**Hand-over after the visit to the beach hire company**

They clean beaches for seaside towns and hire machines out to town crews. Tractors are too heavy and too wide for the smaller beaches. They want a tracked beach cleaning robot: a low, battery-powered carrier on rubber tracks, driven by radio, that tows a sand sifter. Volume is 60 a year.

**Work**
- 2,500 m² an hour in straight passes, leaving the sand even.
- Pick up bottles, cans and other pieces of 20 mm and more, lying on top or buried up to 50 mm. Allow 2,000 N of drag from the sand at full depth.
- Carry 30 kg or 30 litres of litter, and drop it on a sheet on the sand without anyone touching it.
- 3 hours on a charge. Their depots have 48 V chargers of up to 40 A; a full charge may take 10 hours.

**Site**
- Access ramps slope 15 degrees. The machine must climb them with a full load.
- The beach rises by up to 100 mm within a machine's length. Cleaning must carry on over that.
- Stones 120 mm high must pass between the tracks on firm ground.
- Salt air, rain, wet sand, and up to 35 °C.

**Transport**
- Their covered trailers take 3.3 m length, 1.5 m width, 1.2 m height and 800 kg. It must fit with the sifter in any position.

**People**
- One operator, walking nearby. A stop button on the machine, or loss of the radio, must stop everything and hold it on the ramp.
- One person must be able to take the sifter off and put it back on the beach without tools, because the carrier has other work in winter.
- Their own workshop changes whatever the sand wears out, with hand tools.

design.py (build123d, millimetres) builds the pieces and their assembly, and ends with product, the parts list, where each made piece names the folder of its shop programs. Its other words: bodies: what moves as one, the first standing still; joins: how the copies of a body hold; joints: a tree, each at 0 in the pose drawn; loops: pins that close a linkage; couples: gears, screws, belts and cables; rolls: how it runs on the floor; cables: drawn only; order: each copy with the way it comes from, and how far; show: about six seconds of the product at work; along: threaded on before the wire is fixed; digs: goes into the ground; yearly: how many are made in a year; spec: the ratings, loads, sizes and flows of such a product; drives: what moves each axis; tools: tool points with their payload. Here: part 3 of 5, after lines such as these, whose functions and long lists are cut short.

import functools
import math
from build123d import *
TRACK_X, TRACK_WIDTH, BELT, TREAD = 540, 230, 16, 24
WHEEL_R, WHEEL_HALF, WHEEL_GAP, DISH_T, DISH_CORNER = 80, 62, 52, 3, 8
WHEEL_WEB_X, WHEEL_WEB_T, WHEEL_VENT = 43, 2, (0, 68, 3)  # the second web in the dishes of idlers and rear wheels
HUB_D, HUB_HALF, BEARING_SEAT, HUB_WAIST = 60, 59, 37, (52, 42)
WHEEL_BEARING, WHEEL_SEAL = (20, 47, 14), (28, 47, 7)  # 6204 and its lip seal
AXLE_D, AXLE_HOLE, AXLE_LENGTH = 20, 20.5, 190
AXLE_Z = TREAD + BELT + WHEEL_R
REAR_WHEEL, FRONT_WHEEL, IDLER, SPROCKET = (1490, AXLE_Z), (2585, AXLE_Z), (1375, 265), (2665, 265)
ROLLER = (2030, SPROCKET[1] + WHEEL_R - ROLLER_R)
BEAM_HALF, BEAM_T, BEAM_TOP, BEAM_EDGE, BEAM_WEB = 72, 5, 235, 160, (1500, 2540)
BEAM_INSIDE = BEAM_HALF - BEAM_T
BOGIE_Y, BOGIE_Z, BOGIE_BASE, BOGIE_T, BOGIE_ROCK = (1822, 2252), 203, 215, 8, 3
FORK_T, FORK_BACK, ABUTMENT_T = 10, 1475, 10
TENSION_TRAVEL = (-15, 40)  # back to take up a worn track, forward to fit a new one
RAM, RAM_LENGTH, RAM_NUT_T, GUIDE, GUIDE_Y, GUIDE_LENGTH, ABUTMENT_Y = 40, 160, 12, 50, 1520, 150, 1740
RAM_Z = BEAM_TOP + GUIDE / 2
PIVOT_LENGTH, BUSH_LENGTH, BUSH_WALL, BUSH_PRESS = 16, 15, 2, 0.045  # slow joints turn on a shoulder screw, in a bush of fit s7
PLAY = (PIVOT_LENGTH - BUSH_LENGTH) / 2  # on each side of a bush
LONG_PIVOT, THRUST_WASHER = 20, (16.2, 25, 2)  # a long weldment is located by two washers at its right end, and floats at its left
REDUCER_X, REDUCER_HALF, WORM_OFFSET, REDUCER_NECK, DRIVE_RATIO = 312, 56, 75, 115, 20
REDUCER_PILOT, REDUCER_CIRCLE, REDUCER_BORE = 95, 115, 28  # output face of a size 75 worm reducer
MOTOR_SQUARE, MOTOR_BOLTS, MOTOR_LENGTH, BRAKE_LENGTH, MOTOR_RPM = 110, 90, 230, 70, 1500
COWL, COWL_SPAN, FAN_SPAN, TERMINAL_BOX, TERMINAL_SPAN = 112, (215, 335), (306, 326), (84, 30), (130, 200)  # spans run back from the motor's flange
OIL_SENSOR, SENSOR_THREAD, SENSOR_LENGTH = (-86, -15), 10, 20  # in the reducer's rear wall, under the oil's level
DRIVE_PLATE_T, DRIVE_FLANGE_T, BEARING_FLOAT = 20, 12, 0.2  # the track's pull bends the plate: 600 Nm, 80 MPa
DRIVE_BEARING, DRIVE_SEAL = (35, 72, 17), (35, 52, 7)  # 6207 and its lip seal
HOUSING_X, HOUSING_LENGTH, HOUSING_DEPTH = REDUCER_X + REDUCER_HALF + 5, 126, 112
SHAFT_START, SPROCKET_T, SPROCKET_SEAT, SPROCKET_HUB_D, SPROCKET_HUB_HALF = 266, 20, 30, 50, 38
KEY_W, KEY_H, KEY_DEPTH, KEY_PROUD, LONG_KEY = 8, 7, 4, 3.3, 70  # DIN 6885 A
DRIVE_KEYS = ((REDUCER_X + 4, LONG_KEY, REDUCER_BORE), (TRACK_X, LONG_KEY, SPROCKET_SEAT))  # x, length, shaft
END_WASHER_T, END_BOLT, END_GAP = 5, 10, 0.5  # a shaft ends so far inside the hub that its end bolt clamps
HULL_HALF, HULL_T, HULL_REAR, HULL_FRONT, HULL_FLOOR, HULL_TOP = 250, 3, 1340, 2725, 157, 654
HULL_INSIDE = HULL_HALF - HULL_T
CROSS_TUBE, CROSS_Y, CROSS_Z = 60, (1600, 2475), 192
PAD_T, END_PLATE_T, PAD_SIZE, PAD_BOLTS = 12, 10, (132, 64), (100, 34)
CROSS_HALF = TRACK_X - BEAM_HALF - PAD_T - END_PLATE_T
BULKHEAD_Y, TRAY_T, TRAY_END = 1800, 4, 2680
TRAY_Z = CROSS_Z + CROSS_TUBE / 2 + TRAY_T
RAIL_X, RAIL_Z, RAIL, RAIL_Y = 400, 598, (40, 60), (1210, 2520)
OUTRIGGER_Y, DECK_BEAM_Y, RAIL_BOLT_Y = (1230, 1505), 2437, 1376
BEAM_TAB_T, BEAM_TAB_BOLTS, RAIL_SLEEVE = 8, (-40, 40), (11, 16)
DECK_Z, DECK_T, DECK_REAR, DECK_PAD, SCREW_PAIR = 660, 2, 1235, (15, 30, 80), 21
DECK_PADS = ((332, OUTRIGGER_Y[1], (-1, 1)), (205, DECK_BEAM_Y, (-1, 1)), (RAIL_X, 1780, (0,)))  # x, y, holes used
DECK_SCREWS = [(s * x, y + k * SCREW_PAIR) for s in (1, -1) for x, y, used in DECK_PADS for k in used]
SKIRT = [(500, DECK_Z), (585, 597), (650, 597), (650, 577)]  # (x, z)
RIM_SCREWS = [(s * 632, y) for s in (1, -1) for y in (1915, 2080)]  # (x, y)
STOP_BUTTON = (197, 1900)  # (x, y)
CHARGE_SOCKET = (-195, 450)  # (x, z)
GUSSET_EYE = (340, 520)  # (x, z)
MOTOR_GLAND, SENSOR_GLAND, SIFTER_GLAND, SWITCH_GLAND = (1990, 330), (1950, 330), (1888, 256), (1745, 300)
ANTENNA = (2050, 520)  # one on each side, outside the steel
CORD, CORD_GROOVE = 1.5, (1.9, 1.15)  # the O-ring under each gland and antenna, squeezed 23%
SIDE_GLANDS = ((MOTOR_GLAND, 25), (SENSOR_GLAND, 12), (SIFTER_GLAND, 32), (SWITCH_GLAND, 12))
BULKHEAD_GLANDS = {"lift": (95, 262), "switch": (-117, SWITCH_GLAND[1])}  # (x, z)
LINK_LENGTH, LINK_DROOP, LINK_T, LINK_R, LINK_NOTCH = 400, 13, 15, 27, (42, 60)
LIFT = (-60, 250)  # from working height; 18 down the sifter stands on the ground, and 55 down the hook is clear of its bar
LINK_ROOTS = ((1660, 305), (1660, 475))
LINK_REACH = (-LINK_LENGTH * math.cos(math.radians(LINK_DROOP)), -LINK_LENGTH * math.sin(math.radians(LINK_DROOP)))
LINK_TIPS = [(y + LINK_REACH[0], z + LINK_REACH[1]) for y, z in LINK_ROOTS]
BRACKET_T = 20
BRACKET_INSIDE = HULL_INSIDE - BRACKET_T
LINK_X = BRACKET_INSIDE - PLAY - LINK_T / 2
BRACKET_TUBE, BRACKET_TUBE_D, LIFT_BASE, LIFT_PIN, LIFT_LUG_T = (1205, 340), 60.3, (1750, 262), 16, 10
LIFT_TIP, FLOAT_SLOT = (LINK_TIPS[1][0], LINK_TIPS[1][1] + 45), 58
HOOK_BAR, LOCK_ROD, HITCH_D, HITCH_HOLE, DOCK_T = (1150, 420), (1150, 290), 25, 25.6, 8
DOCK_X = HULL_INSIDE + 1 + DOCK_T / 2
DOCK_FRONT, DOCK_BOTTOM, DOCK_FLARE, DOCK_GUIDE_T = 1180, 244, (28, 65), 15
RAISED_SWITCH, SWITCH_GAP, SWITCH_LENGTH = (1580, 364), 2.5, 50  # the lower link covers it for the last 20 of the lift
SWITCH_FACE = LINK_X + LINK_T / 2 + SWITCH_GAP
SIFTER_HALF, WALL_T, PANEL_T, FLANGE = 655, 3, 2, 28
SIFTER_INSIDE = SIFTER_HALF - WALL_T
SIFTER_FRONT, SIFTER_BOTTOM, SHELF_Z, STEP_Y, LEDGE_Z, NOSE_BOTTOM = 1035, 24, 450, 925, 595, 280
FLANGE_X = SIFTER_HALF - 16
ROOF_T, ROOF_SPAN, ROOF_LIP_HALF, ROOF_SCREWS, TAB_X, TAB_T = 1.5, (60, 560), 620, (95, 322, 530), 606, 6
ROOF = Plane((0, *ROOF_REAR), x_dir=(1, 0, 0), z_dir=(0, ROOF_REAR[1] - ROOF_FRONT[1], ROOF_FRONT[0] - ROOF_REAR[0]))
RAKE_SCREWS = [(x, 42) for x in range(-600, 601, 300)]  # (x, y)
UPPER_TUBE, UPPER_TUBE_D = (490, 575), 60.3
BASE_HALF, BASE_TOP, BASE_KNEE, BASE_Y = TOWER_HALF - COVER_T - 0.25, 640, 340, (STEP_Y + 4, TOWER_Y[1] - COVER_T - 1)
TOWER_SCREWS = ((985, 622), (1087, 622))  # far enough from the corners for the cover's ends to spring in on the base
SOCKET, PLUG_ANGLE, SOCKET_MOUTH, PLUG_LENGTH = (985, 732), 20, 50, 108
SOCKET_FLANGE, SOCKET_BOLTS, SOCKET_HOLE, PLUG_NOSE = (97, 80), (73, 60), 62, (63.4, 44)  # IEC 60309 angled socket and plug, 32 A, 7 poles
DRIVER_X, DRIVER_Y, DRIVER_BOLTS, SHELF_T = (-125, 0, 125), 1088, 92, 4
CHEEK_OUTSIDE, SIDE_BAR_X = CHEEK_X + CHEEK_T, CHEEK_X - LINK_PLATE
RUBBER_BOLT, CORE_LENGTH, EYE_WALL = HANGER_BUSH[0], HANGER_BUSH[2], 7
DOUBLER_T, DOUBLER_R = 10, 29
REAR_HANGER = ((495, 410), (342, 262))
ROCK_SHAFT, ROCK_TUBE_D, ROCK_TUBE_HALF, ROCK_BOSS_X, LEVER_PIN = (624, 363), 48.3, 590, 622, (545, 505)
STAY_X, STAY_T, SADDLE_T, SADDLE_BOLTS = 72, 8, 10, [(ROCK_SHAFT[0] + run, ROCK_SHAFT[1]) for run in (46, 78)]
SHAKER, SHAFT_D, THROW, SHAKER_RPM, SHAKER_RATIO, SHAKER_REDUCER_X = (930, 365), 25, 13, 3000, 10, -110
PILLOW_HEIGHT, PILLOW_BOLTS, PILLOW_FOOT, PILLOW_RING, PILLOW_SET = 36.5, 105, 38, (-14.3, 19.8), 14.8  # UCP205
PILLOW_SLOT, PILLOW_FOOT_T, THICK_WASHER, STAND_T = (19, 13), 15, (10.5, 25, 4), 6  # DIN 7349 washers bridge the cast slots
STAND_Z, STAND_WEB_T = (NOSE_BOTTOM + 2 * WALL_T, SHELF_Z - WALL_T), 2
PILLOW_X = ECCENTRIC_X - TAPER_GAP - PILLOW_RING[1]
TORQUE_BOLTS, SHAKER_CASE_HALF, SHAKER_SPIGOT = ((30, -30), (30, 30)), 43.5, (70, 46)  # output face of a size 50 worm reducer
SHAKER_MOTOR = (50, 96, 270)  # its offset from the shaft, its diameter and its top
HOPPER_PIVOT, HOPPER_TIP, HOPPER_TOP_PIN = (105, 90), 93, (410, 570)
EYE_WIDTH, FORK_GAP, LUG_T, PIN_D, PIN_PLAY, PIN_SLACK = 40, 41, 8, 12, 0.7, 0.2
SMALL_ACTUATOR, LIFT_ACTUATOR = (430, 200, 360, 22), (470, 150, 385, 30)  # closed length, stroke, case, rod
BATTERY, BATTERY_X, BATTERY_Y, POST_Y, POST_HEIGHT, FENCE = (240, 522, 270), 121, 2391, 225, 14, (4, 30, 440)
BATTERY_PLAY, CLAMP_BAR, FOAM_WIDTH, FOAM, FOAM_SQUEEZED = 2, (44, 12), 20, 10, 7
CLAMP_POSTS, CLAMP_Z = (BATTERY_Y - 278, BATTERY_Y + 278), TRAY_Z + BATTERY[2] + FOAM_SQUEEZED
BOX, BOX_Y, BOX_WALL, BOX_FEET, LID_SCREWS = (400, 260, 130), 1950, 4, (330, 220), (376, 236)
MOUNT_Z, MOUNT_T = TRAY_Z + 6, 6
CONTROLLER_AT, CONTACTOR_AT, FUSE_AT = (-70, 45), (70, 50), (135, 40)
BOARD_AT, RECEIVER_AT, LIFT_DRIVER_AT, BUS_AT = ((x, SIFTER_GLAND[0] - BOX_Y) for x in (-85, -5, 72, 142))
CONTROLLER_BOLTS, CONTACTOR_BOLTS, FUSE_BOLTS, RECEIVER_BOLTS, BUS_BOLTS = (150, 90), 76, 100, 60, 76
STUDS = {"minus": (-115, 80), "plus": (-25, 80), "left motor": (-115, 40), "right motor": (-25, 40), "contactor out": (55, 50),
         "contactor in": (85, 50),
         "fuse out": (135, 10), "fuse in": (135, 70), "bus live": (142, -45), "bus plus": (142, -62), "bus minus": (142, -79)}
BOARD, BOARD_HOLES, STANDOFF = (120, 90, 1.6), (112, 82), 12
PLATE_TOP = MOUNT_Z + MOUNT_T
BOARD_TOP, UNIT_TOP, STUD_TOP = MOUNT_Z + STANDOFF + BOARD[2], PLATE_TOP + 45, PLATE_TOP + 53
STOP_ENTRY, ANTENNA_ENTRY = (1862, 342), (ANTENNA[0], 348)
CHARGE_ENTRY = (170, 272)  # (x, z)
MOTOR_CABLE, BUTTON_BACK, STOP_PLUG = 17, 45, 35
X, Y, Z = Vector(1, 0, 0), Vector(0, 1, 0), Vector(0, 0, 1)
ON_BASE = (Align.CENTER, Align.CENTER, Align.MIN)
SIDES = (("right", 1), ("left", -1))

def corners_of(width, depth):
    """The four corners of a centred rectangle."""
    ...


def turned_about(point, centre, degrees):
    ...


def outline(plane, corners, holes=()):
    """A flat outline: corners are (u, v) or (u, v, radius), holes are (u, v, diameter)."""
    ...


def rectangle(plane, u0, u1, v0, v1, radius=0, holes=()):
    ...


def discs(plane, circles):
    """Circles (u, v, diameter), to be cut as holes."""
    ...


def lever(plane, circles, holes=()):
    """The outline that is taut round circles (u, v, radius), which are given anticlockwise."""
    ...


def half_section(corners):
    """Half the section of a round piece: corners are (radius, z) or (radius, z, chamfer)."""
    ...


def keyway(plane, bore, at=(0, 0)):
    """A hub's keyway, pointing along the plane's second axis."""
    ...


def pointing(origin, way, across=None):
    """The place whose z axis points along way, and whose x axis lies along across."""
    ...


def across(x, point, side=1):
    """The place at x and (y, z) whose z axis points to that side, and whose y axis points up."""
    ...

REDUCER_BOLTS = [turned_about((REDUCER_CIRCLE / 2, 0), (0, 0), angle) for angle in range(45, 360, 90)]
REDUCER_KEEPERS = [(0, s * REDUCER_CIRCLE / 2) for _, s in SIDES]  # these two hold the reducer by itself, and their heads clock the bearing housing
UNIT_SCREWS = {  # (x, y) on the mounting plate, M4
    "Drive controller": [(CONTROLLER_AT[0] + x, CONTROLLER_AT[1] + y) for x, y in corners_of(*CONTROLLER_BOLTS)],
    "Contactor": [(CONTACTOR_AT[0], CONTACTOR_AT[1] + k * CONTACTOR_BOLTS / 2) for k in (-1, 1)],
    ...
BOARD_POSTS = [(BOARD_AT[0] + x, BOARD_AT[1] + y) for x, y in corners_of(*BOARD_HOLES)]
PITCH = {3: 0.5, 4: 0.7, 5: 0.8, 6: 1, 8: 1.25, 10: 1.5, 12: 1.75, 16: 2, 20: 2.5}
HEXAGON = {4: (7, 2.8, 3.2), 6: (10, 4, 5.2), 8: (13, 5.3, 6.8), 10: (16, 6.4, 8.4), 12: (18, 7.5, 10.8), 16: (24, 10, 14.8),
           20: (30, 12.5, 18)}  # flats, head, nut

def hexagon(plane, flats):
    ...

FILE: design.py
# ---------------------------------------------------------------- bought drives
def make_reducer_case():
    """The output axis is x; the worm lies above it, and the motor's flange faces -y."""
    worm = Plane.XZ.shift_origin((0, 0, WORM_OFFSET))
    with BuildPart() as case:
        extrude(rectangle(Plane.YZ, -86, 86, -86, 119, 8), REDUCER_HALF, both=True)
        extrude(discs(Plane.YZ, [(0, 0, REDUCER_PILOT)]), REDUCER_HALF + 5, dir=X)
        extrude(discs(worm, [(0, 0, 70)]), REDUCER_NECK, dir=-Y)
        half = MOTOR_SQUARE / 2
        extrude(rectangle(worm.offset(REDUCER_NECK), -half, half, -half, half, 6,
                          [(*at, 8) for at in corners_of(MOTOR_BOLTS, MOTOR_BOLTS)]), 12, dir=Y)
        front = Plane.XZ.offset(-86)
        for x0, x1 in ((-44, -6), (6, 44)):  # cooling recesses between the feet
            extrude(rectangle(front, x0, x1, -56, 89, 5), 7, dir=-Y, mode=Mode.SUBTRACT)
        extrude(discs(front, [(x, z + 16, 11) for x, z in corners_of(80, 168)]), 14, dir=-Y, mode=Mode.SUBTRACT)
        extrude(discs(Plane.YZ, [(0, 0, 134)]), 15.1, both=True, mode=Mode.SUBTRACT)
        extrude(discs(Plane.YZ, [(0, 0, 45.1)]), REDUCER_HALF + 5, both=True, mode=Mode.SUBTRACT)
        extrude(discs(Plane.YZ.offset(REDUCER_HALF), [(0, 0, 54)]), 5, mode=Mode.SUBTRACT)
        extrude(discs(worm.offset(-70), [(0, 0, 28.1)]), REDUCER_NECK + 70, dir=-Y, mode=Mode.SUBTRACT)
        extrude(discs(worm.offset(-70), [(0, 0, 48.1)]), 15.2, dir=-Y, mode=Mode.SUBTRACT)
        extrude(discs(worm.offset(REDUCER_NECK), [(0, 0, 60.1)]), 4, dir=Y, mode=Mode.SUBTRACT)
        extrude(discs(Plane.YZ.offset(REDUCER_HALF), [(*at, 8) for at in REDUCER_BOLTS + REDUCER_KEEPERS]), 18, dir=-X, mode=Mode.SUBTRACT)
        extrude(discs(Plane.XZ.offset(-OIL_SENSOR[0]), [(0, OIL_SENSOR[1], 8)]), SENSOR_THREAD + 3, dir=Y, mode=Mode.SUBTRACT)
        top = Plane.XY.offset(119)
        extrude(rectangle(top, -44, 44, -74, 74, 6), -4, mode=Mode.SUBTRACT)
        extrude(hexagon(top.offset(-4), 17), 12)  # the oil breather
        for _, s in SIDES:  # cooling ribs beside the worm
            with BuildSketch(Plane.YZ.offset(s * REDUCER_HALF)), Locations((0, 95)), GridLocations(14, 0, 11, 1):
                Rectangle(8, 32)
            extrude(amount=-4 * s, mode=Mode.SUBTRACT)
    return case.part


def make_left_reducer_case():
    return mirror(make_reducer_case(), Plane.YZ)


def make_oil_sensor():
    with BuildPart() as sensor:
        extrude(hexagon(Plane.XY, HEXAGON[8][0]), 6)
        revolve(half_section([(0, -SENSOR_THREAD), (4, -SENSOR_THREAD, 0.6), (4, SENSOR_LENGTH, 1), (0, SENSOR_LENGTH)]), Axis.Z)
    return sensor.part


def output_sleeve(bore, outside, half, wheel):
    """A reducer's hollow shaft with its worm wheel."""
    with BuildPart() as sleeve:
        Cylinder(outside / 2, 2 * half)
        revolve(half_section([(0, -15), (wheel / 2, -15), (wheel / 2 - 4, -6), (wheel / 2 - 5.5, 0), (wheel / 2 - 4, 6), (wheel / 2, 15),
                              (0, 15)]), Axis.Z)
        Cylinder(bore / 2, 2 * half, mode=Mode.SUBTRACT)
        extrude(keyway(Plane.XY, bore), half, both=True, mode=Mode.SUBTRACT)
    return sleeve.part


def make_worm():
    """From the motor's flange inward, with a keyed bore for the motor's shaft."""
    end = REDUCER_NECK + 69.9
    with BuildPart() as worm:
        revolve(half_section([(9.5, 5), (14, 5), (14, end - 15), (24, end - 15), (24, end), (0, end), (0, 46), (9.5, 46)]), Axis.Z)
        extrude(rectangle(Plane.XY, -3, 3, 0, 12.3), 46, mode=Mode.SUBTRACT)
    return worm.part


def make_motor_stator():
    """Its flange is at z = 0; body, brake and fan cowl lie along -z. The air leaves the cowl along the body, and blows on the reducer."""
    half, back, (mouth, end) = MOTOR_SQUARE / 2, MOTOR_LENGTH + BRAKE_LENGTH, COWL_SPAN
    with BuildPart() as motor:
        extrude(rectangle(Plane.XY.offset(-mouth), -COWL / 2, COWL / 2, -COWL / 2, COWL / 2, 12), mouth - end)
        inside = COWL / 2 - 1.5
        extrude(rectangle(Plane.XY.offset(-mouth), -inside, inside, -inside, inside, 10.5), mouth - end + 1.5, mode=Mode.SUBTRACT)
        with BuildSketch(Plane.XY.offset(-end)), GridLocations(46, 9, 2, 10):  # the grille
            Rectangle(42, 6)
        extrude(amount=1.5, mode=Mode.SUBTRACT)
        extrude(rectangle(Plane.XY, -half, half, -half, half, 6, [(*at, 9) for at in corners_of(MOTOR_BOLTS, MOTOR_BOLTS)]), -12)
        with BuildSketch() as body:
            Rectangle(MOTOR_SQUARE, MOTOR_SQUARE)
            chamfer(body.vertices(), 35)
        extrude(amount=-MOTOR_LENGTH)
        with BuildSketch(Plane.XY.offset(-30)), PolarLocations(half, 4), GridLocations(0, 11, 1, 3):  # cooling ribs
            Rectangle(8, 5)
        extrude(amount=50 - MOTOR_LENGTH, mode=Mode.SUBTRACT)
        with BuildSketch(Plane.XY.offset(-MOTOR_LENGTH)):  # fins in the draught, which also keep fingers from the fan
            with PolarLocations(63, 4, start_angle=45), GridLocations(0, 10, 1, 3):
                Rectangle(24, 3)
            RectangleRounded(MOTOR_SQUARE, MOTOR_SQUARE, 11, mode=Mode.INTERSECT)
        extrude(amount=70)
        (wide, high), (front, rear) = TERMINAL_BOX, TERMINAL_SPAN
        extrude(rectangle(Plane.XY.offset(-front), -wide / 2, wide / 2, -half - high, 4 - half, 4), front - rear)
        revolve(half_section([(0, -back), (46, -back, 8), (46, -MOTOR_LENGTH), (30, -MOTOR_LENGTH), (30, 3), (0, 3)]), Axis.Z)
        revolve(half_section([(0, 3), (9.55, 3), (9.55, -30), (31, -30), (31, -200), (9.55, -200), (9.55, -250), (38, -250), (38, -259),
                              (9.55, -259), (9.55, -back), (0, -back)]), Axis.Z, mode=Mode.SUBTRACT)
    return motor.part


def make_motor_rotor():
    """Shaft with key, magnets, brake disc and a fan with straight blades, which blows whichever way it turns."""
    front, rear = FAN_SPAN
    with BuildPart() as rotor:
        revolve(half_section([(0, 43), (9.5, 43, 1), (9.5, -30.2), (30.4, -30.2), (30.4, -199.8), (9.5, -199.8), (9.5, -250.5), (37, -250.5),
                              (37, -258.5), (9.5, -258.5), (9.5, -front), (44, -front), (44, -front - 2), (14, -front - 2), (14, -rear),
                              (0, -rear)]), Axis.Z)
        extrude(rectangle(Plane.XY.offset(8), -3, 3, 0, 12), 32)
        with BuildSketch(Plane.XY.offset(-front)), PolarLocations(32, 7):
            Rectangle(38, 2)
        extrude(amount=front - rear)
    return rotor.part


def make_shaker_gearmotor():
    """The output axis is x; the motor stands upright in front of it."""
    (offset, motor, top), (spigot, half) = SHAKER_MOTOR, SHAKER_SPIGOT
    with BuildPart() as case:
        extrude(rectangle(Plane.YZ, -60, 80, -60, 60, 8), SHAKER_CASE_HALF, both=True)
        extrude(discs(Plane.YZ, [(0, 0, spigot)]), half, both=True)
        extrude(discs(Plane.XY.offset(60), [(0, offset, 56)]), 25)
        extrude(discs(Plane.XY.offset(80), [(0, offset, motor)]), top - 80)
        extrude(discs(Plane.YZ, [(0, 0, 80)]), 15.1, both=True, mode=Mode.SUBTRACT)
        extrude(discs(Plane.YZ, [(0, 0, 40.1)]), half, both=True, mode=Mode.SUBTRACT)
        extrude(discs(Plane.YZ.offset(-SHAKER_CASE_HALF), [(*at, 8) for at in TORQUE_BOLTS]), 14, mode=Mode.SUBTRACT)
    return case.part


def make_pillow_block():
    """The shaft's axis is x; the foot faces +y."""
    with BuildPart() as block:
        extrude(rectangle(Plane.YZ, PILLOW_HEIGHT - PILLOW_FOOT_T, PILLOW_HEIGHT, -70, 70), PILLOW_FOOT / 2, both=True)
        extrude(discs(Plane.YZ, [(0, 0, 70)]), 9.5, both=True)
        extrude(discs(Plane.YZ, [(0, 0, 34.1)]), 20, both=True, mode=Mode.SUBTRACT)
        extrude(discs(Plane.YZ, [(0, 0, 44.1)]), 7.6, both=True, mode=Mode.SUBTRACT)
        with BuildSketch(Plane.XZ), GridLocations(0, PILLOW_BOLTS, 1, 2):
            SlotOverall(*PILLOW_SLOT, rotation=90)
        extrude(amount=PILLOW_HEIGHT, dir=Y, mode=Mode.SUBTRACT)
    return block.part


def make_pillow_insert():
    start, end = PILLOW_RING
    with BuildPart() as insert:
        extrude(discs(Plane.XY.offset(start), [(0, 0, 34)]), end - start)
        Cylinder(22, 15)
        extrude(discs(Plane.XY.offset(start), [(0, 0, SHAFT_D)]), end - start, mode=Mode.SUBTRACT)
        extrude(discs(Plane.XZ, [(0, PILLOW_SET, 5)]), 20, dir=Y, mode=Mode.SUBTRACT)
    return insert.part


def actuator_bore(size):
    """The room that the rod and its nut travel in, measured from the case's pin."""
    closed, stroke, case, rod = size
    return half_section([(0, 60), (rod / 2 + 4.1, 60), (rod / 2 + 4.1, 90 + stroke), (rod / 2 + 0.05, 90 + stroke),
                         (rod / 2 + 0.05, case), (0, case)])


def actuator_case(pin):
    """Its pin is x, its rod runs out along z; motor on -y, end switches on +y."""
    r = pin / 2 + 9
    with BuildPart() as case:
        extrude(outline(Plane.YZ, [(-r, 30), (-r, -r, r - 1), (r, -r, r - 1), (r, 30)], [(0, 0, pin)]), EYE_WIDTH / 2, both=True)
        extrude(rectangle(Plane.XY.offset(28), -38, 38, -82, -26, 6), 262)
        extrude(rectangle(Plane.XY.offset(28), -30, 30, -28, 24, 5), 250)
        extrude(rectangle(Plane.XY.offset(140), -30, 30, 22, 50, 4), 140)
        extrude(discs(Plane.XY.offset(270), [(0, 0, 38)]), SMALL_ACTUATOR[2] - 270)
        revolve(actuator_bore(SMALL_ACTUATOR), Axis.Z, mode=Mode.SUBTRACT)
    return case.part


def make_lift_case():
    """Its pin is x, its rod runs out along z; the motor lies beside the tube."""
    with BuildPart() as case:
        extrude(outline(Plane.YZ, [(-20, 48), (-20, -20, 19), (20, -20, 19), (20, 48)], [(0, 0, LIFT_PIN)]), EYE_WIDTH / 2, both=True)
        extrude(lever(Plane.XY.offset(45), [(0, 0, 35), (78, 0, 40)]), 70)
        extrude(discs(Plane.XY.offset(45), [(0, 0, 56)]), LIFT_ACTUATOR[2] - 45)
        extrude(discs(Plane.XY.offset(45), [(78, 0, 76)]), 230)
        revolve(actuator_bore(LIFT_ACTUATOR), Axis.Z, mode=Mode.SUBTRACT)
    return case.part


def actuator_rod(size, pin):
    """Its pin is x; rod and nut lie along -z."""
    closed, _, _, rod = size
    r, nut_at = pin / 2 + 9, 60 - closed
    with BuildPart() as part:
        revolve(half_section([(0, nut_at), (rod / 2 + 4, nut_at), (rod / 2 + 4, nut_at + 30), (rod / 2, nut_at + 30), (rod / 2, 0), (0, 0)]), Axis.Z)
        extrude(discs(Plane.YZ, [(0, 0, 2 * r)]), EYE_WIDTH / 2, both=True)
        extrude(discs(Plane.YZ, [(0, 0, pin)]), EYE_WIDTH, both=True, mode=Mode.SUBTRACT)
    return part.part


# ---------------------------------------------------------------- bought electrics
def boxed_unit(size, screws, studs=()):
    """A case on a 3 mm foot plate that is screwed down with M4; studs are its terminals, (x, y, diameter)."""
    width, depth, height = size
    half_x, half_y = (max(size[k] / 2, max(at[k] for at in screws) + 6) for k in (0, 1))
    with BuildPart() as unit:
        extrude(rectangle(Plane.XY, -half_x, half_x, -half_y, half_y, 3, [(*at, 4.5) for at in screws]), 3)
        extrude(rectangle(Plane.XY, -width / 2, width / 2, -depth / 2, depth / 2, 3), height)
        if studs:
            extrude(discs(Plane.XY.offset(height), studs), STUD_TOP - UNIT_TOP)
    return unit.part


def studs_on(unit, *names):
    return [(STUDS[name][0] - unit[0], STUDS[name][1] - unit[1], 14) for name in names]


def make_drive_controller():
    return boxed_unit((134, 110, UNIT_TOP - PLATE_TOP), corners_of(*CONTROLLER_BOLTS),
                      studs_on(CONTROLLER_AT, "minus", "plus", "left motor", "right motor"))


def make_contactor():
    return boxed_unit((56, 60, UNIT_TOP - PLATE_TOP), [(0, k * CONTACTOR_BOLTS / 2) for k in (-1, 1)],
                      studs_on(CONTACTOR_AT, "contactor in", "contactor out"))


def make_fuse_holder():
    return boxed_unit((32, 84, UNIT_TOP - PLATE_TOP), [(0, k * FUSE_BOLTS / 2) for k in (-1, 1)], studs_on(FUSE_AT, "fuse in", "fuse out"))


def make_bus_block():
    return boxed_unit((30, 60, UNIT_TOP - PLATE_TOP), [(0, k * BUS_BOLTS / 2) for k in (-1, 1)],
                      studs_on(BUS_AT, "bus live", "bus plus", "bus minus"))


def make_motor_driver():
    return boxed_unit((76, 70, 36), [(k * DRIVER_BOLTS / 2, 0) for k in (-1, 1)])


def make_receiver():
    return boxed_unit((30, 46, 18), [(0, k * RECEIVER_BOLTS / 2) for k in (-1, 1)])


def make_battery():
    with BuildPart() as battery:
        Box(*BATTERY, align=ON_BASE)
        fillet(battery.edges().filter_by(Axis.Z), 8)
        extrude(discs(Plane.XY.offset(BATTERY[2]), [(0, -POST_Y, 28), (0, POST_Y, 28)]), POST_HEIGHT)
    return battery.part


def make_control_box():
    width, depth, height = BOX
    with BuildPart() as box:
        extrude(rectangle(Plane.XY, -width / 2, width / 2, -depth / 2, depth / 2, 10), height)
        x, y = width / 2 - BOX_WALL, depth / 2 - BOX_WALL
        extrude(rectangle(Plane.XY.offset(BOX_WALL), -x, x, -y, y, 6), height, mode=Mode.SUBTRACT)
        extrude(discs(Plane.XY, [(*at, 20) for at in corners_of(*LID_SCREWS)]), height)
        extrude(discs(Plane.XY.offset(height), [(*at, 4) for at in corners_of(*LID_SCREWS)]), -14, mode=Mode.SUBTRACT)
        extrude(discs(Plane.XY, [(*at, 16) for at in corners_of(*BOX_FEET)]), MOUNT_Z - TRAY_Z)
        extrude(discs(Plane.XY, [(*at, 6.6) for at in corners_of(*BOX_FEET)]), 20, mode=Mode.SUBTRACT)
        sides = [(y - BOX_Y, z - TRAY_Z, d) for (y, z), d in ((MOTOR_GLAND, MOTOR_CABLE + 1), (SENSOR_GLAND, 7), (SIFTER_GLAND, 21), (ANTENNA_ENTRY, 4),
                                                              (STOP_ENTRY, 7))]
        front = [(STUDS[name][0], STUD_TOP + 6 - TRAY_Z, 14) for name in ("minus", "fuse in")] + [(CHARGE_ENTRY[0], CHARGE_ENTRY[1] - TRAY_Z, 14)]
        rear = [(x, z - TRAY_Z, 7) for x, z in BULKHEAD_GLANDS.values()]
        for plane, entries, way in ((Plane.YZ, sides, X), (Plane.YZ, sides[:-1], -X), (Plane.XZ, front, Y), (Plane.XZ, rear, -Y)):
            extrude(discs(plane, entries), width, dir=way, mode=Mode.SUBTRACT)
    return box.part


def make_control_lid():
    width, depth, _ = BOX
    with BuildPart() as lid:
        extrude(rectangle(Plane.XY, -width / 2, width / 2, -depth / 2, depth / 2, 10, [(*at, 4.5) for at in corners_of(*LID_SCREWS)]), 6)
    return lid.part


def make_stop_button():
    with BuildPart() as button:
        revolve(half_section([(0, 12 - BUTTON_BACK), (6, 12 - BUTTON_BACK), (6, -BUTTON_BACK), (11, -BUTTON_BACK), (11, 0), (15, 0), (15, 6), (22, 6),
                              (22, 19, 4), (0, 19)]), Axis.Z)
    return button.part


def make_stop_plug():
    with BuildPart() as plug:
        revolve(half_section([(0, -9), (6, -9, 0.5), (6, 0), (7.5, 0), (7.5, 14), (5, STOP_PLUG), (0, STOP_PLUG)]), Axis.Z)
    return plug.part


def make_charge_socket():
    with BuildPart() as socket:
        extrude(rectangle(Plane.XY, -15, 15, -36, 36, 8, [(0, -28, 4.5), (0, 28, 4.5)]), 3)
        revolve(half_section([(0, -24), (10.8, -24), (10.8, 0), (14, 0), (14, 14, 2), (0, 14)]), Axis.Z)
    return socket.part


def plug_axis():
    """In the socket's coordinates: x forward, z away from the roof box."""
    return Plane((4, 0, 40), x_dir=Y, z_dir=X.rotate(Axis.Y, -PLUG_ANGLE))


def make_socket():
    (long, wide), (nose, deep) = SOCKET_FLANGE, PLUG_NOSE
    with BuildPart() as socket:
        extrude(rectangle(Plane.XY, -long / 2, long / 2, -wide / 2, wide / 2, 6, [(*at, 4.5) for at in corners_of(*SOCKET_BOLTS)]), 4)
        extrude(outline(Plane.XZ, [(-30, 2), (26, 2), (16, 78, 4), (-24, 64, 10)]), 34, both=True)
        extrude(discs(plug_axis(), [(0, 0, 72)]), SOCKET_MOUTH)
        extrude(discs(plug_axis().offset(SOCKET_MOUTH), [(0, 0, nose)]), -deep - 2, mode=Mode.SUBTRACT)
    return socket.part


def make_plug_collar():
    """The red front of the plug, with the hinged cap that latches it."""
    nose, deep = PLUG_NOSE
    with BuildPart() as collar:
        revolve(half_section([(0, -deep), (nose / 2, -deep, 1), (nose / 2, 0), (37, 0, 1), (37, 42, 3), (0, 42)]), Axis.Z)
        extrude(outline(Plane.YZ, [(33, 2), (56, 2, 6), (56, 16), (35, 84), (31, 83), (49, 18), (33, 18)]), 9, both=True)
    return collar.part


def make_plug_grip():
    with BuildPart() as grip:
        revolve(half_section([(0, 42), (32, 42), (24, 86), (24, 88), (21, 88), (20, PLUG_LENGTH, 4), (0, PLUG_LENGTH)]), Axis.Z)
    return grip.part


def make_raised_switch():
    """From its sensing face; two nuts set its gap to the lower link."""
    with BuildPart() as switch:
        Cylinder(6, SWITCH_LENGTH, align=ON_BASE)
    return switch.part


def make_antenna():
    with BuildPart() as puck:
        wide, deep = CORD_GROOVE
        revolve(half_section([(0, -14), (6, -14), (6, deep), (6 + wide, deep), (6 + wide, 0), (23, 0), (23, 14, 5), (0, 14)]), Axis.Z)
    return puck.part


# ---------------------------------------------------------------- where every copy stands, and how it goes in
PLACES, BODIES, JOINS, JOINTS, LOOPS, COUPLES, DRIVES = {}, {"hull": []}, [], [], [], [], []


class Bench:
    """The steps that build one group. It notes each copy's place, body and joins."""

    def __init__(self, body):
        self.body, self.steps = body, []

    def copy(self, piece, place, body=None):
        PLACES.setdefault(piece, []).append(place)
        name = f"{piece}-{len(PLACES[piece])}"
        BODIES.setdefault(body or self.body, []).append(name)
        return name

    def step(self, names, way=None, travel=0, **how):
        self.steps.append({"put": names, **({"from": list(way), "travel": travel} if way else {}), **how})
        return names

    def put(self, piece, places, way=None, travel=0, body=None, weld=(), press=(), **how):
        """One copy, or a list of copies that go in the same way."""
        many = isinstance(places, list)
        names = self.step([self.copy(piece, place, body) for place in (places if many else [places])], way, travel, **how)
        JOINS.extend([name, other, kind] for name in names for others, kind in ((weld, "weld"), (press, "press")) for other in others)
        return names if many else names[0]

    def unit(self, parts, way=None, travel=0, **how):
        """The parts of one bought unit, each (piece, place, body), which go in together."""
        return self.step([self.copy(*part) for part in parts], way, travel, **how)

    def fit(self, name, group, way=None, travel=0, **how):
        self.steps.append({"group": name, "steps": group.steps})
        self.step(["@" + name], way, travel, **how)

    def screws(self, piece, points, way, travel=30, body=None, then=None):
        """Fasteners whose heads face that way; then is the rest of their way out."""
        return self.put(piece, [pointing(point, way) for point in points], body=body, path=[list(way * travel), *([then] if then else [])])


def hinge(name, on, point, x=0, moves=None, axis=X, **more):
    JOINTS.append({"name": name, "type": "hinge", "on": on, "moves": moves or name, "at": [x, *point], "axis": list(axis), **more})


def loop(first, second, point, x=0):
    LOOPS.append({"between": [first, second], "at": [x, *point], "axis": list(X)})


def bushed(bench, bore, x, points, link, body=None, side=1):
    """Bushes that are centred on x, pressed in from that side."""
    bench.put(f"Bush {bore}", [across(x - BUSH_LENGTH / 2, point) for point in points], X * side, BUSH_LENGTH + 10, body, press=[link])


def link_place(x, first, second):
    """Of a link whose origin is its first eye; its z axis points outward."""
    return pointing((x, *first), X * math.copysign(1, x), Vector(0, *first) - Vector(0, *second))


def rubber_bushed(bench, x, point, link, body, carrier, pieces=("Rubber bush", "Bush core")):
    """A rubber bush that is pressed into a link of that body; its core is bolted to the carrier, and tightened with the lip 10 above the sand."""
    shell, _ = bench.unit([(pieces[0], across(x, point), body), (pieces[1], across(x, point), carrier)], X * math.copysign(1, x), 30)
    JOINS.append([shell, link, "press"])


def clinched(shop, piece, place, nuts, *way):
    """A sheet piece whose clinch nuts, each (point, direction), are pressed in before it is welded."""
    aside = Bench(shop.body)
    sheet = aside.put(piece, place)
    for point, behind in nuts:
        aside.put("Clinch nut", pointing(point, behind), behind, 15, press=[sheet])
    shop.fit(piece.lower(), aside, *way)
    return sheet


def welds(piece, others):
    JOINS.extend([piece, other, "weld"] for other in others)


def pinned(bench, point, body, pin="Clevis pin", clip="Clip 9", lug=LUG_T):
    half = FORK_GAP / 2 + lug
    bench.put(pin, across(-half, point), -X, 2 * half + 12, body)
    bench.put(clip, across(half + PIN_PLAY + 0.1, point), -Y, 25, body)
    JOINS.append([f"{clip}-{len(PLACES[clip])}", f"{pin}-{len(PLACES[pin])}", "snap"])


def sleeve_bolted(bench, point, body, then=()):
    """The bolt that clamps an eye's sleeve between two lugs, so that the shaking screen finds no play there."""
    for piece, way, travel in (("Bolt M12x80", -X, 90), ("Nut M12", X, 24)):
        bench.put(piece, pointing(Vector(0, *point) + way * (FORK_GAP / 2 + LUG_T), way), body=body, path=[list(way * travel), *then])


def long_pivots(bench, face, point, body):
    """The shoulder screws that seat on a long weldment's two end faces; the right bush runs between thrust washers."""
    bench.put("Thrust washer", across(face, point), -Z, 90, body)
    bench.put("Thrust washer", across(face + LONG_PIVOT - THRUST_WASHER[2], point), X, 30, body)
    for _, s in SIDES:
        bench.screws(f"Pivot 16x{LONG_PIVOT}", [(s * (face + LONG_PIVOT), *point)], X * s, 60, body)


def actuator(bench, name, pieces, base, tip, bodies, lengths, rating, sleeved=False, **how):
    """A linear actuator, pinned at base to the first body and at tip to the second; its end switches are set to these changes of length."""
    way = (Vector(0, *tip) - Vector(0, *base)).normalized()
    case, rod = f"{name} case", f"{name} rod"
    sense = math.copysign(1, lengths[1])
    parts = [(pieces[0], pointing((0, *base), way, X * rating["turn"]), case), (pieces[1], pointing((0, *tip), way, X), rod)]
    if sleeved:
        aside = Bench(bench.body)
        by = aside.unit(parts)
        for eye, body in zip((base, tip), bodies):
            aside.put("Eye sleeve", across(-FORK_GAP / 2, eye), X, 50, body)
        bench.fit(f"{name} actuator", aside, **how)
    else:
        by = bench.unit(parts, **how)
    hinge(f"{name} swing", bodies[0], base, moves=case)
    JOINTS.append({"name": name, "type": "slide", "on": case, "moves": rod, "at": [0, *tip], "axis": list(way * sense),
                   "range": [round(sense * change, 1) + 0 for change in lengths]})
    loop(rod, bodies[1], tip)
    # It has no brake, but a screw that locks itself
    DRIVES.append({"joint": name, "by": by, "rated": rating["newtons"], "peak": 1.2 * rating["newtons"], "speed": rating["speed"], "brake": True})


def deck_pad(bench, pad, s, below):
    bench.put("Deck pad", pointing((s * pad[0], pad[1], DECK_Z - DECK_T - DECK_PAD[1] / 2), Y, -X), Z, 40, weld=[below])


def weld_hull(shop):
    floor = shop.put("Hull floor", Pos())
    sides = [shop.put("Hull side", Pos(X * s * (HULL_HALF - HULL_T / 2)), X * s, 50, weld=[floor]) for _, s in SIDES]
    bulkhead = shop.put("Bulkhead", Pos(0, BULKHEAD_Y), Z, 500, weld=[floor, *sides])
    tubes = shop.put("Cross tube", [across(0, (y, CROSS_Z)) for y in CROSS_Y], X, 720, weld=sides)
    nuts = [((x, BOX_Y + y, TRAY_Z - TRAY_T), -Z) for x, y in corners_of(*BOX_FEET)]
    tray = clinched(shop, "Battery tray", Pos(0, 0, TRAY_Z), nuts, Z, 440)
    welds(tray, (*sides, bulkhead))
    ends = [Pos(0, BATTERY_Y + k * ((BATTERY[1] + FENCE[0]) / 2 + BATTERY_PLAY), TRAY_Z) for k in (-1, 1)]
    flanks = [Pos(s * (HULL_INSIDE - FENCE[0] / 2), BATTERY_Y, TRAY_Z) * Rot(0, 0, 90) for _, s in SIDES]
    shop.put("Battery fence", ends + flanks, Z, 440, weld=[tray])
    shop.put("Clamp post", [Pos(0, y, TRAY_Z) for y in CLAMP_POSTS], Z, 440, weld=[tray])
    shop.put("Lift lug", [Pos(X * s * (FORK_GAP + LIFT_LUG_T) / 2) for _, s in SIDES], Z, 500, weld=[floor, bulkhead])
    for (_, s), side in zip(SIDES, sides):
        out = X * s
        shop.put("Link anchor", Pos(out * (HULL_INSIDE - BRACKET_T / 2)), -out, 30, weld=[side])
        shop.put("Drive plate", across(s * (REDUCER_X + REDUCER_HALF + DRIVE_PLATE_T / 2), SPROCKET), out, 100, weld=tubes[1:])
        for y, tube in zip(CROSS_Y, tubes):
            shop.put("End plate", Pos(s * (CROSS_HALF + END_PLATE_T / 2), y, CROSS_Z), out, 30, weld=[tube])
        stub, *places = (across(s * (RAIL_X - RAIL[0] / 2 + HULL_HALF) / 2, (y, RAIL_Z)) for y in (*OUTRIGGER_Y, DECK_BEAM_Y))
        outriggers = shop.put("Outrigger", places, out, 30, weld=[side])
        rail = shop.put("Deck rail", pointing((s * RAIL_X, RAIL_Y[0], RAIL_Z), Y), out, 30, weld=outriggers)
        shop.put("Outrigger", stub, Z, 70, weld=[rail])
        shop.put("Rail sleeve", across(s * RAIL_X, (RAIL_BOLT_Y, RAIL_Z)), out, 50, weld=[rail])
        for y, above in zip((OUTRIGGER_Y[1], DECK_BEAM_Y), outriggers):
            shop.put("Gusset", Pos(0, y) * Rot(0, 0, 90 - 90 * s), -Y, 30, weld=[side, above])
        for pad, below in zip(DECK_PADS[::2], (outriggers[0], rail)):
            deck_pad(shop, pad, s, below)


def lift_stroke(height):
    """How far the lift's actuator runs out to raise the sifter by so much."""
    rise = math.degrees(math.asin((height + LINK_REACH[1]) / LINK_LENGTH)) + LINK_DROOP
    raised = [tip + reach - down for tip, reach, down in zip(LIFT_TIP, turned_about(LINK_REACH, (0, 0), -rise), LINK_REACH)]
    return math.dist(LIFT_BASE, raised) - math.dist(LIFT_BASE, LIFT_TIP)


def fit_lift(shop):
    links = {}
    for name, root, share in zip(("lower links", "upper links"), LINK_ROOTS, (0.72, 0.22)):
        links[name] = bench = Bench(name)
        tube = bench.put("Link tube", across(0, [a + share * b for a, b in zip(root, LINK_REACH)]))
        for _, s in SIDES:
            link = bench.put("Lift link", Pos(s * LINK_X, *root), X * s, 30, weld=[tube])
            links[name, s] = link
        for _, s in SIDES:
            bushed(bench, 20, s * LINK_X, (root, [a + b for a, b in zip(root, LINK_REACH)]), links[name, s])
        hinge(name, "hull", root)
    bracket = Bench("sifter")
    tube = bracket.put("Bracket tube", across(0, BRACKET_TUBE))
    for _, s in SIDES:
        bracket.put("Bracket lug", Pos(X * s * (FORK_GAP + LIFT_LUG_T) / 2), X * s, 230, weld=[tube])
        bracket.put("Bracket plate", Pos(X * s * (BRACKET_INSIDE + BRACKET_T / 2)), X * s, 30, weld=[tube])
    hinge("bracket", "lower links", LINK_TIPS[0], moves="sifter")
    loop("upper links", "sifter", LINK_TIPS[1])

    def pivots(point, body):
        for _, s in SIDES:
            shop.screws("Pivot 20", [(s * (BRACKET_INSIDE - PIVOT_LENGTH), *point)], -X * s, 45, body)

    shop.screws("Raised switch", [(-SWITCH_FACE, *RAISED_SWITCH)], -X)
    shop.screws("Thin nut", [(-HULL_HALF, *RAISED_SWITCH)], -X, 40)
    shop.screws("Thin nut", [(-HULL_INSIDE, *RAISED_SWITCH)], X, 40, then=[0, 0, 320])
    shop.fit("lower links", links["lower links"], Z, 480)
    pivots(LINK_ROOTS[0], "hull")
    shop.fit("lift bracket", bracket, -Y, 100)
    pivots(LINK_TIPS[0], "sifter")
    actuator(shop, "lift", ("Lift actuator", "Lift rod"), LIFT_BASE, LIFT_TIP, ("hull", "sifter"), [lift_stroke(height) for height in LIFT],
             dict(newtons=10000, speed=7, turn=1), way=Z, travel=450)
    pinned(shop, LIFT_BASE, "hull", "Lift pin", "Clip 12", LIFT_LUG_T)
    shop.fit("upper links", links["upper links"], Z, 320)
    pivots(LINK_ROOTS[1], "hull")
    pivots(LINK_TIPS[1], "sifter")
    pinned(shop, LIFT_TIP, "sifter", "Lift pin", "Clip 12", LIFT_LUG_T)

def build_wheel(name, carrier, x, centre, colour, spacer="Short spacer"):
    """A wheel with its bearings, seals and spacers. Returns its bench and the copy that runs on the track."""
    bench = Bench(name)
    runs = hub = bench.put("Top roller" if colour is None else "Wheel hub", across(x, centre))
    for _, s in SIDES if colour else ():
        runs = bench.put(f"{colour} dish", across(x + s * WHEEL_GAP / 2, centre, s), X * s, 45, weld=[hub])
        if centre in (IDLER, REAR_WHEEL):
            bench.put("Wheel web", across(x + s * WHEEL_WEB_X, centre, s), X * s, 30, weld=[hub, runs])
    for _, s in SIDES:
        seat = across(x + s * BEARING_SEAT, centre, s)
        outer, _ = bench.unit([("Wheel bearing outer", seat, name), ("Wheel bearing inner", seat, carrier)], X * s, 35)
        JOINS.append([outer, hub, "press"])
        if s > 0:
            bench.put("Inner spacer", across(x - BEARING_SEAT, centre), -X, 110, carrier)
        bench.put("Wheel seal", across(x + s * (HUB_HALF - WHEEL_SEAL[2]), centre, s), X * s, 20, press=[hub])
        bench.put(spacer, across(x + s * (BEARING_SEAT + WHEEL_BEARING[2]), centre, s), X * s, 20, carrier)
    hinge(name, carrier, centre, x, axis=-X)
    return bench, runs


def bolt_axles(bench, s, centres, half, body):
    """Axles go in from the hull's side; their nuts show."""
    bench.screws("Axle", [(s * (TRACK_X - half), *c) for c in centres], -X * s, AXLE_LENGTH + 5, body)
    bench.screws("Washer M20", [(s * (TRACK_X + half), *c) for c in centres], X * s, 55, body)
    bench.screws("Nut M20", [(s * (TRACK_X + half + 3), *c) for c in centres], X * s, 55, body)


def build_track_frame(side, s):
    """Returns its bench, and the copy that runs on the track for each wheel's joint."""
    x, bench, rims = s * TRACK_X, Bench("hull"), {}
    beam = bench.put("Track beam", Pos(x, 0, 0))
    bench.put("Bogie bar", [across(x, (y, BOGIE_Z)) for y in BOGIE_Y], -Z, 70, weld=[beam])
    bench.put("Beam rib", [Pos(x, y) for y in CROSS_Y], -Z, 80, weld=[beam])
    bench.put("Beam pad", [Pos(x - s * (BEAM_HALF + PAD_T / 2), y, CROSS_Z) for y in CROSS_Y], -X * s, 20, weld=[beam])
    bench.put("Roller bracket", Pos(x, ROLLER[0]), Z, 20, weld=[beam])
    guide = bench.put("Ram guide", pointing((x, GUIDE_Y + GUIDE_LENGTH / 2, RAM_Z), Y), Z, 20, weld=[beam])
    abutment = bench.put("Abutment", Pos(x, ABUTMENT_Y, BEAM_TOP), Z, 20, weld=[beam])

    def wheel(onto, name, carrier, centre, colour, way, travel, **more):
        group, rims[name] = build_wheel(name, carrier, x, centre, colour, **more)
        onto.fit(name, group, way, travel)

    slider, screw = f"{side} fork", f"{side} tension nuts"
    fork = Bench(slider)
    yoke = fork.put("Idler fork", Pos(x, 0, 0))
    ram = fork.put("Ram", pointing((x, FORK_BACK + RAM_LENGTH / 2, RAM_Z), Y), Y, 20, weld=[yoke])
    ram_nut = fork.put("Ram nut", pointing((x, FORK_BACK + RAM_LENGTH, RAM_Z), Y), Y, 20, weld=[ram])
    rod = fork.put("Tension rod", pointing((x, FORK_BACK + RAM_LENGTH, RAM_Z), -Y), Y, 20, weld=[ram_nut])
    setter = fork.put("Jam nut", pointing((x, ABUTMENT_Y, RAM_Z), -Y), Y, 60, screw)
    wheel(fork, f"{side} idler", slider, IDLER, "Black", -Y, 120)
    bolt_axles(fork, s, [IDLER], BEAM_INSIDE + FORK_T, slider)
    bench.fit(slider, fork, -Y, 260)
    lock, = bench.screws("Jam nut", [(x, ABUTMENT_Y + ABUTMENT_T, RAM_Z)], Y, 40, screw)
    JOINTS.append({"name": f"{side} tension", "type": "slide", "on": "hull", "moves": slider, "at": [x, *IDLER], "axis": list(Y),
                   "range": list(TENSION_TRAVEL)})
    hinge(screw, "hull", (ABUTMENT_Y, RAM_Z), x, axis=Y, range=[-360 * end / PITCH[16] for end in TENSION_TRAVEL[::-1]], holds_by=[lock, abutment])
    COUPLES.extend({"follows": f"{side} tension", "drive": screw, "ratio": -PITCH[16] / 360, "between": [rod, nut]} for nut in (setter, lock))

    wheel(bench, f"{side} rear wheel", "hull", REAR_WHEEL, "Black", -Z, 130)
    wheel(bench, f"{side} front wheel", "hull", FRONT_WHEEL, "Black", -Z, 130)
    wheel(bench, f"{side} top roller", "hull", ROLLER, None, Z, 80)
    bolt_axles(bench, s, [REAR_WHEEL, FRONT_WHEEL, ROLLER], BEAM_HALF, "hull")
    for k, y in enumerate(BOGIE_Y):
        name, half = f"{side} bogie {k + 1}", BEAM_HALF + PLAY + BOGIE_T
        bogie, centres = Bench(name), [(y + j * BOGIE_BASE / 2, AXLE_Z) for j in (-1, 1)]
        # Over a stone it rocks 13 degrees, until a spacer meets the beam; this is its range on a track that lies flat
        hinge(name, "hull", (y, BOGIE_Z), x, range=[-BOGIE_ROCK, BOGIE_ROCK], holds_by="load")
        for j in (-s, s):
            at = x + j * (half - BOGIE_T / 2)
            plate = bogie.put("Bogie plate", Pos(at, y, AXLE_Z), *((X * s, 20) if j == s else ()))
            bushed(bogie, 16, x + j * (BEAM_HALF + PIVOT_LENGTH / 2), [(y, BOGIE_Z)], plate, side=j)
            for n, centre in enumerate(centres if j == -s else ()):
                wheel(bogie, f"{side} road wheel {2 * k + n + 1}", name, centre, "Red", X * s, 20, spacer="Long spacer")
        bolt_axles(bogie, s, centres, half, name)
        bench.fit(name, bogie, -Z, 150)
        for _, j in SIDES:
            bench.screws("Pivot 16", [(x + j * (BEAM_HALF + PIVOT_LENGTH), y, BOGIE_Z)], X * j, 40)
    return bench, rims


def fit_running_gear(shop, side, s):
    out, turns, rotor = X * s, f"{side} sprocket", f"{side} rotor"
    frame, rims = build_track_frame(side, s)
    shop.fit(f"{side} track frame", frame, out, 60)
    shop.screws("Bolt M10x20", [(s * CROSS_HALF, y + u, CROSS_Z + v) for y in CROSS_Y for u, v in corners_of(*PAD_BOLTS)], -out)

    gear, flange_at = Bench("hull"), Vector(s * REDUCER_X, SPROCKET[0] - REDUCER_NECK, SPROCKET[1] + WORM_OFFSET)
    face = pointing(flange_at, Y, -X)
    _, sleeve, worm = gear.unit([(f"{side.title()} reducer", Pos(s * REDUCER_X, *SPROCKET), "hull"),
                                 ("Reducer sleeve", across(s * REDUCER_X, SPROCKET, s), turns), ("Worm", face, rotor)])
    gear.screws("Oil sensor", [Vector(s * REDUCER_X, *SPROCKET) + Vector(0, *OIL_SENSOR)], -Y)
    motor = gear.unit([("Drive motor", face, "hull"), ("Motor rotor", face, rotor)], -Y, 60)
    for u, v in corners_of(MOTOR_BOLTS, MOTOR_BOLTS):
        gear.screws("Cap screw M8x25", [flange_at + (u, -12, v)], -Y, then=[u, 0, v])
    shop.fit(f"{side} gearmotor", gear, path=[list(-out * 5.5), [0, 600, 0]])
    plate = REDUCER_X + REDUCER_HALF + DRIVE_PLATE_T
    shop.screws("Cap screw M8x35", [(s * plate, SPROCKET[0] + u, SPROCKET[1] + v) for u, v in REDUCER_KEEPERS], out, 40)

    axle, line = Bench(turns), across(0, SPROCKET, s)
    shaft = axle.put("Drive shaft", line)
    for at, way, travel in ((HOUSING_X + BEARING_FLOAT, -out, 130), (HOUSING_X + HOUSING_DEPTH - DRIVE_BEARING[2], out, 120)):
        _, inner = axle.unit([("Drive bearing outer", line * Pos(0, 0, at), "hull"),
                              ("Drive bearing inner", line * Pos(0, 0, at), turns)], way, travel)
        JOINS.append([inner, shaft, "press"])
    housing = axle.put("Bearing housing", line * Pos(0, 0, HOUSING_X), out, 215, "hull")
    axle.put("Drive seal", line * Pos(0, 0, HOUSING_X + HOUSING_LENGTH - DRIVE_SEAL[2]), out, 95, "hull", press=[housing])
    for at, length, d in DRIVE_KEYS:
        axle.put(f"Key 8x7x{length}", line * pointing((0, d / 2 - KEY_DEPTH, at), Y, Z), Z, 15)
    shop.fit(f"{side} drive shaft", axle, out, 400)
    shop.screws("Cap screw M8x45", [(s * (plate + DRIVE_FLANGE_T), SPROCKET[0] + u, SPROCKET[1] + v) for u, v in REDUCER_BOLTS], out, 50)
    wheel = Bench(turns)
    hub = wheel.put("Sprocket hub", line * Pos(0, 0, TRACK_X))
    sprockets = [wheel.put("Sprocket", line * Pos(0, 0, at), out, 65, weld=[hub]) for at in (TRACK_X - SPROCKET_T, TRACK_X)]
    shop.fit(turns, wheel, out, 140)
    shop.screws("End washer", [(s * (TRACK_X + SPROCKET_HUB_HALF), *SPROCKET)], out, 100, turns)
    shop.screws("Bolt M10x25", [(s * (TRACK_X + SPROCKET_HUB_HALF + END_WASHER_T), *SPROCKET)], out, 100, turns)
    track = shop.put("Track", Pos(s * TRACK_X, 0, 0), in_place="wound")

    drive = f"{side} drive"
    hinge(drive, "hull", SPROCKET, s * TRACK_X, turns, -X)
    hinge(rotor, "hull", tuple(flange_at)[1:], flange_at.X, axis=Y)
    COUPLES.append({"follows": rotor, "drive": drive, "ratio": DRIVE_RATIO, "between": [worm, sleeve], "unit": True})
    COUPLES.extend({"follows": name, "drive": drive, "between": [rim, sprockets[0]], "belt": track} for name, rim in rims.items())
    DRIVES.append({"joint": drive, "by": motor, "rated": 165, "peak": 270, "speed": 6 * MOTOR_RPM / DRIVE_RATIO, "brake": True})

    inside = s * (RAIL_X - RAIL[0] / 2)
    grommet = shop.put("Grommet", pointing((s * GUSSET_EYE[0], OUTRIGGER_Y[1], GUSSET_EYE[1]), Y), Y, 20)
    JOINS.append([grommet, f"Gusset-{2 - s}", "snap"])
    for y, way in zip(RAIL_Y, (-Y, Y)):
        shop.put("Rail cap", pointing((s * RAIL_X, y, RAIL_Z), way), way, 20, press=[f"Deck rail-{1 + (s < 0)}"])
    shop.put("Cable clip", Pos(inside, RAIL_BOLT_Y, RAIL_Z) * Rot(0, 0, 90 + 90 * s), -out, 20)
    shop.screws("Bolt M10x60", [(s * (RAIL_X + RAIL[0] / 2), RAIL_BOLT_Y, RAIL_Z)], out, 65)
    shop.screws("Nut M10", [(inside - 2 * s, RAIL_BOLT_Y, RAIL_Z)], -out)


def sealed(shop, piece, size, point, way, travel):
    """A gland or an antenna, which goes in with its O-ring."""
    place, aside = pointing(point, way), Bench(shop.body)
    name = aside.put(piece, place)
    aside.put(f"O-ring {size}", place * Pos(0, 0, CORD_GROOVE[1] / 2), -way, 20)
    shop.fit(f"sealed {name.lower()}", aside, path=[list(way * travel)])


def fit_electrics(shop):
    for _, s in SIDES:
        battery = shop.put("Battery", Pos(s * BATTERY_X, BATTERY_Y, TRAY_Z), Z, 440)
        JOINS.append([battery, "Battery tray-1", "rests"])  # between the fences, and pressed down by the clamp's sponge strip
    for _, s in SIDES:
        sealed(shop, "Antenna", 12, (s * HULL_HALF, *ANTENNA), X * s, 20)
        shop.screws("Thin nut", [(s * HULL_INSIDE, *ANTENNA)], -X * s, 20)
        for (y, z), size in SIDE_GLANDS[:-1] if s > 0 else SIDE_GLANDS:
            sealed(shop, f"Gland M{size}", size, (s * HULL_HALF, y, z), X * s, 20)
            shop.screws(f"Gland nut M{size}", [(s * HULL_INSIDE, y, z)], -X * s, 20)
    for x, z in BULKHEAD_GLANDS.values():
        sealed(shop, "Gland M12", 12, (x, BULKHEAD_Y, z), -Y, 12)
    shop.screws("Gland nut M12", [(x, BULKHEAD_Y + HULL_T, z) for x, z in BULKHEAD_GLANDS.values()], Y, 12)
    clamp = Bench("hull")
    bar = clamp.put("Battery clamp", Pos(0, 0, CLAMP_Z))
    pads = clamp.put("Battery pad", [Pos(s * (CLAMP_BAR[0] - FOAM_WIDTH) / 2, BATTERY_Y, CLAMP_Z) for _, s in SIDES], -Z, 20)
    JOINS.extend([pad, bar, "glue"] for pad in pads)
    shop.fit("battery clamp", clamp, Z, 220)
    shop.screws("Cap screw M8x25", [(0, y, CLAMP_Z + CLAMP_BAR[1]) for y in CLAMP_POSTS], Z)
    bridge = Bench("hull")
    beam = bridge.put("Deck beam", across(0, (DECK_BEAM_Y, RAIL_Z)))
    for _, s in SIDES:
        bridge.put("Beam tab", Pos(s * (HULL_INSIDE - BEAM_TAB_T / 2), DECK_BEAM_Y, RAIL_Z), X * s, 20, weld=[beam])
        deck_pad(bridge, DECK_PADS[1], s, beam)
    shop.fit("deck beam", bridge, Z, 100)
    for _, s in SIDES:
        shop.screws("Button screw M8x12", [(s * HULL_HALF, DECK_BEAM_Y + y, RAIL_Z) for y in BEAM_TAB_BOLTS], X * s, 20)
    x, z = CHARGE_SOCKET
    shop.put("Charge socket", pointing((x, HULL_FRONT, z), Y), Y, 30)
    shop.screws("Cap screw M4x12", [(x, HULL_FRONT + 3, z + k * 28) for k in (-1, 1)], Y)
    shop.screws("Nut M4", [(x, HULL_FRONT - HULL_T, z + k * 28) for k in (-1, 1)], -Y, 40, then=[0, 0, 260])

    panel, top = Bench("hull"), PLATE_TOP
    plate = panel.put("Mounting plate", Pos(0, BOX_Y, MOUNT_Z))
    panel.put("Standoff", [Pos(x, BOX_Y + y, MOUNT_Z) for x, y in BOARD_POSTS], -Z, 15, press=[plate])
    panel.put("Control board", Pos(BOARD_AT[0], BOX_Y + BOARD_AT[1], MOUNT_Z + STANDOFF), Z, 20)
    panel.screws("Cap screw M3x6", [(x, BOX_Y + y, BOARD_TOP) for x, y in BOARD_POSTS], Z)
    for piece, (x, y) in zip(UNIT_SCREWS, (CONTROLLER_AT, CONTACTOR_AT, FUSE_AT, LIFT_DRIVER_AT, RECEIVER_AT, BUS_AT)):
        panel.put(piece, Pos(x, BOX_Y + y, top), Z, 60)
    panel.screws("Cap screw M4x8", [(x, BOX_Y + y, top + 3) for screws in UNIT_SCREWS.values() for x, y in screws], Z, 60)
    shop.put("Control box", Pos(0, BOX_Y, TRAY_Z), Z, 440)
    shop.fit("control panel", panel, Z, 430)
    shop.screws("Cap screw M6x20", [(x, BOX_Y + y, top) for x, y in corners_of(*BOX_FEET)], Z)
    shop.put("Control lid", Pos(0, BOX_Y, TRAY_Z + BOX[2]), Z, 310)
    shop.screws("Cap screw M4x16", [(x, BOX_Y + y, TRAY_Z + BOX[2] + 6) for x, y in corners_of(*LID_SCREWS)], Z)

    JOINS.append([shop.put("Deck seal", Pos(), Z, 50), "Bulkhead-1", "clamp"])
    deck = Bench("hull")
    deck.put("Deck", Pos())
    deck.put("Stop button", Pos(*STOP_BUTTON, DECK_Z), Z, 50)
    deck.screws("Button nut", [(*STOP_BUTTON, DECK_Z - DECK_T)], -Z, 50)
    deck.screws("Stop plug", [(*STOP_BUTTON, DECK_Z - BUTTON_BACK)], -Z)
    deck.screws("Button screw M6x12", [(*at, SKIRT[1][1]) for at in RIM_SCREWS], Z)
    deck.screws("Nut M6", [(*at, SKIRT[1][1] - DECK_T) for at in RIM_SCREWS], -Z)
    shop.fit("deck", deck, Z, 160)
    shop.screws("Button screw M6x10", [(*at, DECK_Z) for at in DECK_SCREWS], Z)


def weld_housing(bench):
    wall = bench.put("Front wall", Pos())
    cross = Bench("sifter")
    tube = cross.put("Upper tube", across(0, UPPER_TUBE))
    for _, s in SIDES:
        cross.put("Hopper hanger", Pos(X * s * (FORK_GAP + LUG_T) / 2), X * s, 650, weld=[tube])
    welds(tube, bench.put("Dock rib", [Pos(X * s * DOCK_X) for _, s in SIDES], -Y, 120, weld=[wall]))
    plates = []
    for side, s in SIDES:
        nuts = [(ROOF.from_local_coords((s * FLANGE_X, run, -WALL_T)), -ROOF.z_dir) for run in ROOF_SCREWS]
        plates.append(clinched(bench, f"{side.title()} side plate", Pos(X * s * SIFTER_HALF), nuts, X * s, 40))
        welds(plates[-1], (wall, tube))
        if s > 0:
            bench.fit("upper tube", cross, -X, 40)
    nuts = [((*at, SIFTER_BOTTOM), Z) for at in RAKE_SCREWS]
    welds(clinched(bench, "Rear panel", Pos(), nuts, Vector(0, -1, -1).normalized(), 60), plates)
    docks = bench.put("Dock plate", [Pos(X * s * DOCK_X) for _, s in SIDES], Y, 30, weld=[wall])
    for (_, s), dock in zip(SIDES, docks):
        place = pointing((s * (DOCK_X - DOCK_T / 2), DOCK_FRONT, DOCK_BOTTOM + 5 + DOCK_GUIDE_T / 2), Z * s, X * s)
        bench.put("Dock guide", place, X * s, 30, weld=[dock])
    bench.put("Hook bar", across(0, HOOK_BAR), X, 540, weld=docks)
    base = clinched(bench, "Tower base", Pos(), [((s * (BASE_HALF - WALL_T), *at), -X * s) for _, s in SIDES for at in TOWER_SCREWS], Z, 200)
    welds(base, [wall])
    floor = bench.put("Tower floor", Pos(0, 0, SHELF_Z), path=[[0, -215, 0], [0, 0, 250]], weld=[base])
    lugs = bench.put("Depth lug", [Pos(X * s * (FORK_GAP + LUG_T) / 2) for _, s in SIDES], Z, 200, weld=[base, floor])
    stay = bench.put("Rock stay", Pos(X * STAY_X), path=[[0, -140, 0], [0, 0, -560]], weld=[base, floor])
    bench.put("Driver shelf", Pos(0, 0, BASE_TOP - SHELF_T), Z, 20, weld=[base, *lugs, stay])
    stands = bench.put("Bearing stand", [Pos(X * s * PILLOW_X) for _, s in SIDES], -Y, 80, weld=[wall])
    for (_, s), stand in zip(SIDES, stands):
        bench.put("Stand web", Pos(X * s * (PILLOW_X + (PILLOW_FOOT - STAND_WEB_T) / 2)), -X * s, 50, weld=[stand, wall])
    bench.put("Torque plate", Pos(X * (SHAKER_REDUCER_X - SHAKER_CASE_HALF - 3)), -Y, 80, weld=[wall])
    bosses = []
    for (_, s), plate in zip(SIDES, plates):
        out = X * s
        doubler = bench.put("Doubler", Pos(out * (SIFTER_INSIDE - DOUBLER_T / 2)), -out, 20, weld=[plate, tube])
        bench.put("Pivot boss", across(s * (SIDE_BAR_X + CORE_LENGTH), REAR_HANGER[0], s), out, 30, weld=[plate, doubler])
        bench.put("Roof tab", ROOF.location * Pos(0, ROOF_SPAN[0] - ROOF_T + TAB_T / 2, 0) * Rot(0, 0, 90 - 90 * s), -out, 40, weld=[plate])
        bosses.append((bench.put("Rock boss", across(s * ROCK_BOSS_X, ROCK_SHAFT, s), -out, 30, weld=[doubler]),
                       bench.put("Hopper boss", across(s * SIFTER_INSIDE, HOPPER_PIVOT, s), out, 30, weld=[plate])))
    for (_, s), (rock, hopper) in zip(SIDES, bosses):
        bench.put("Bush 16", across(s * ROCK_BOSS_X, ROCK_SHAFT, s), -X * s, 30, press=[rock])
        bench.put("Bush 16", across(s * SIFTER_INSIDE, HOPPER_PIVOT, s), -X * s, 30, press=[hopper])


def build_hanger(piece, name, x, eyes, carriers):
    bench = Bench(name)
    link = bench.put(piece, link_place(x, *eyes))
    for eye, carrier in zip(eyes, carriers):
        rubber_bushed(bench, x, eye, link, name, carrier)
    hinge(name, carriers[0], eyes[0], x)
    return bench
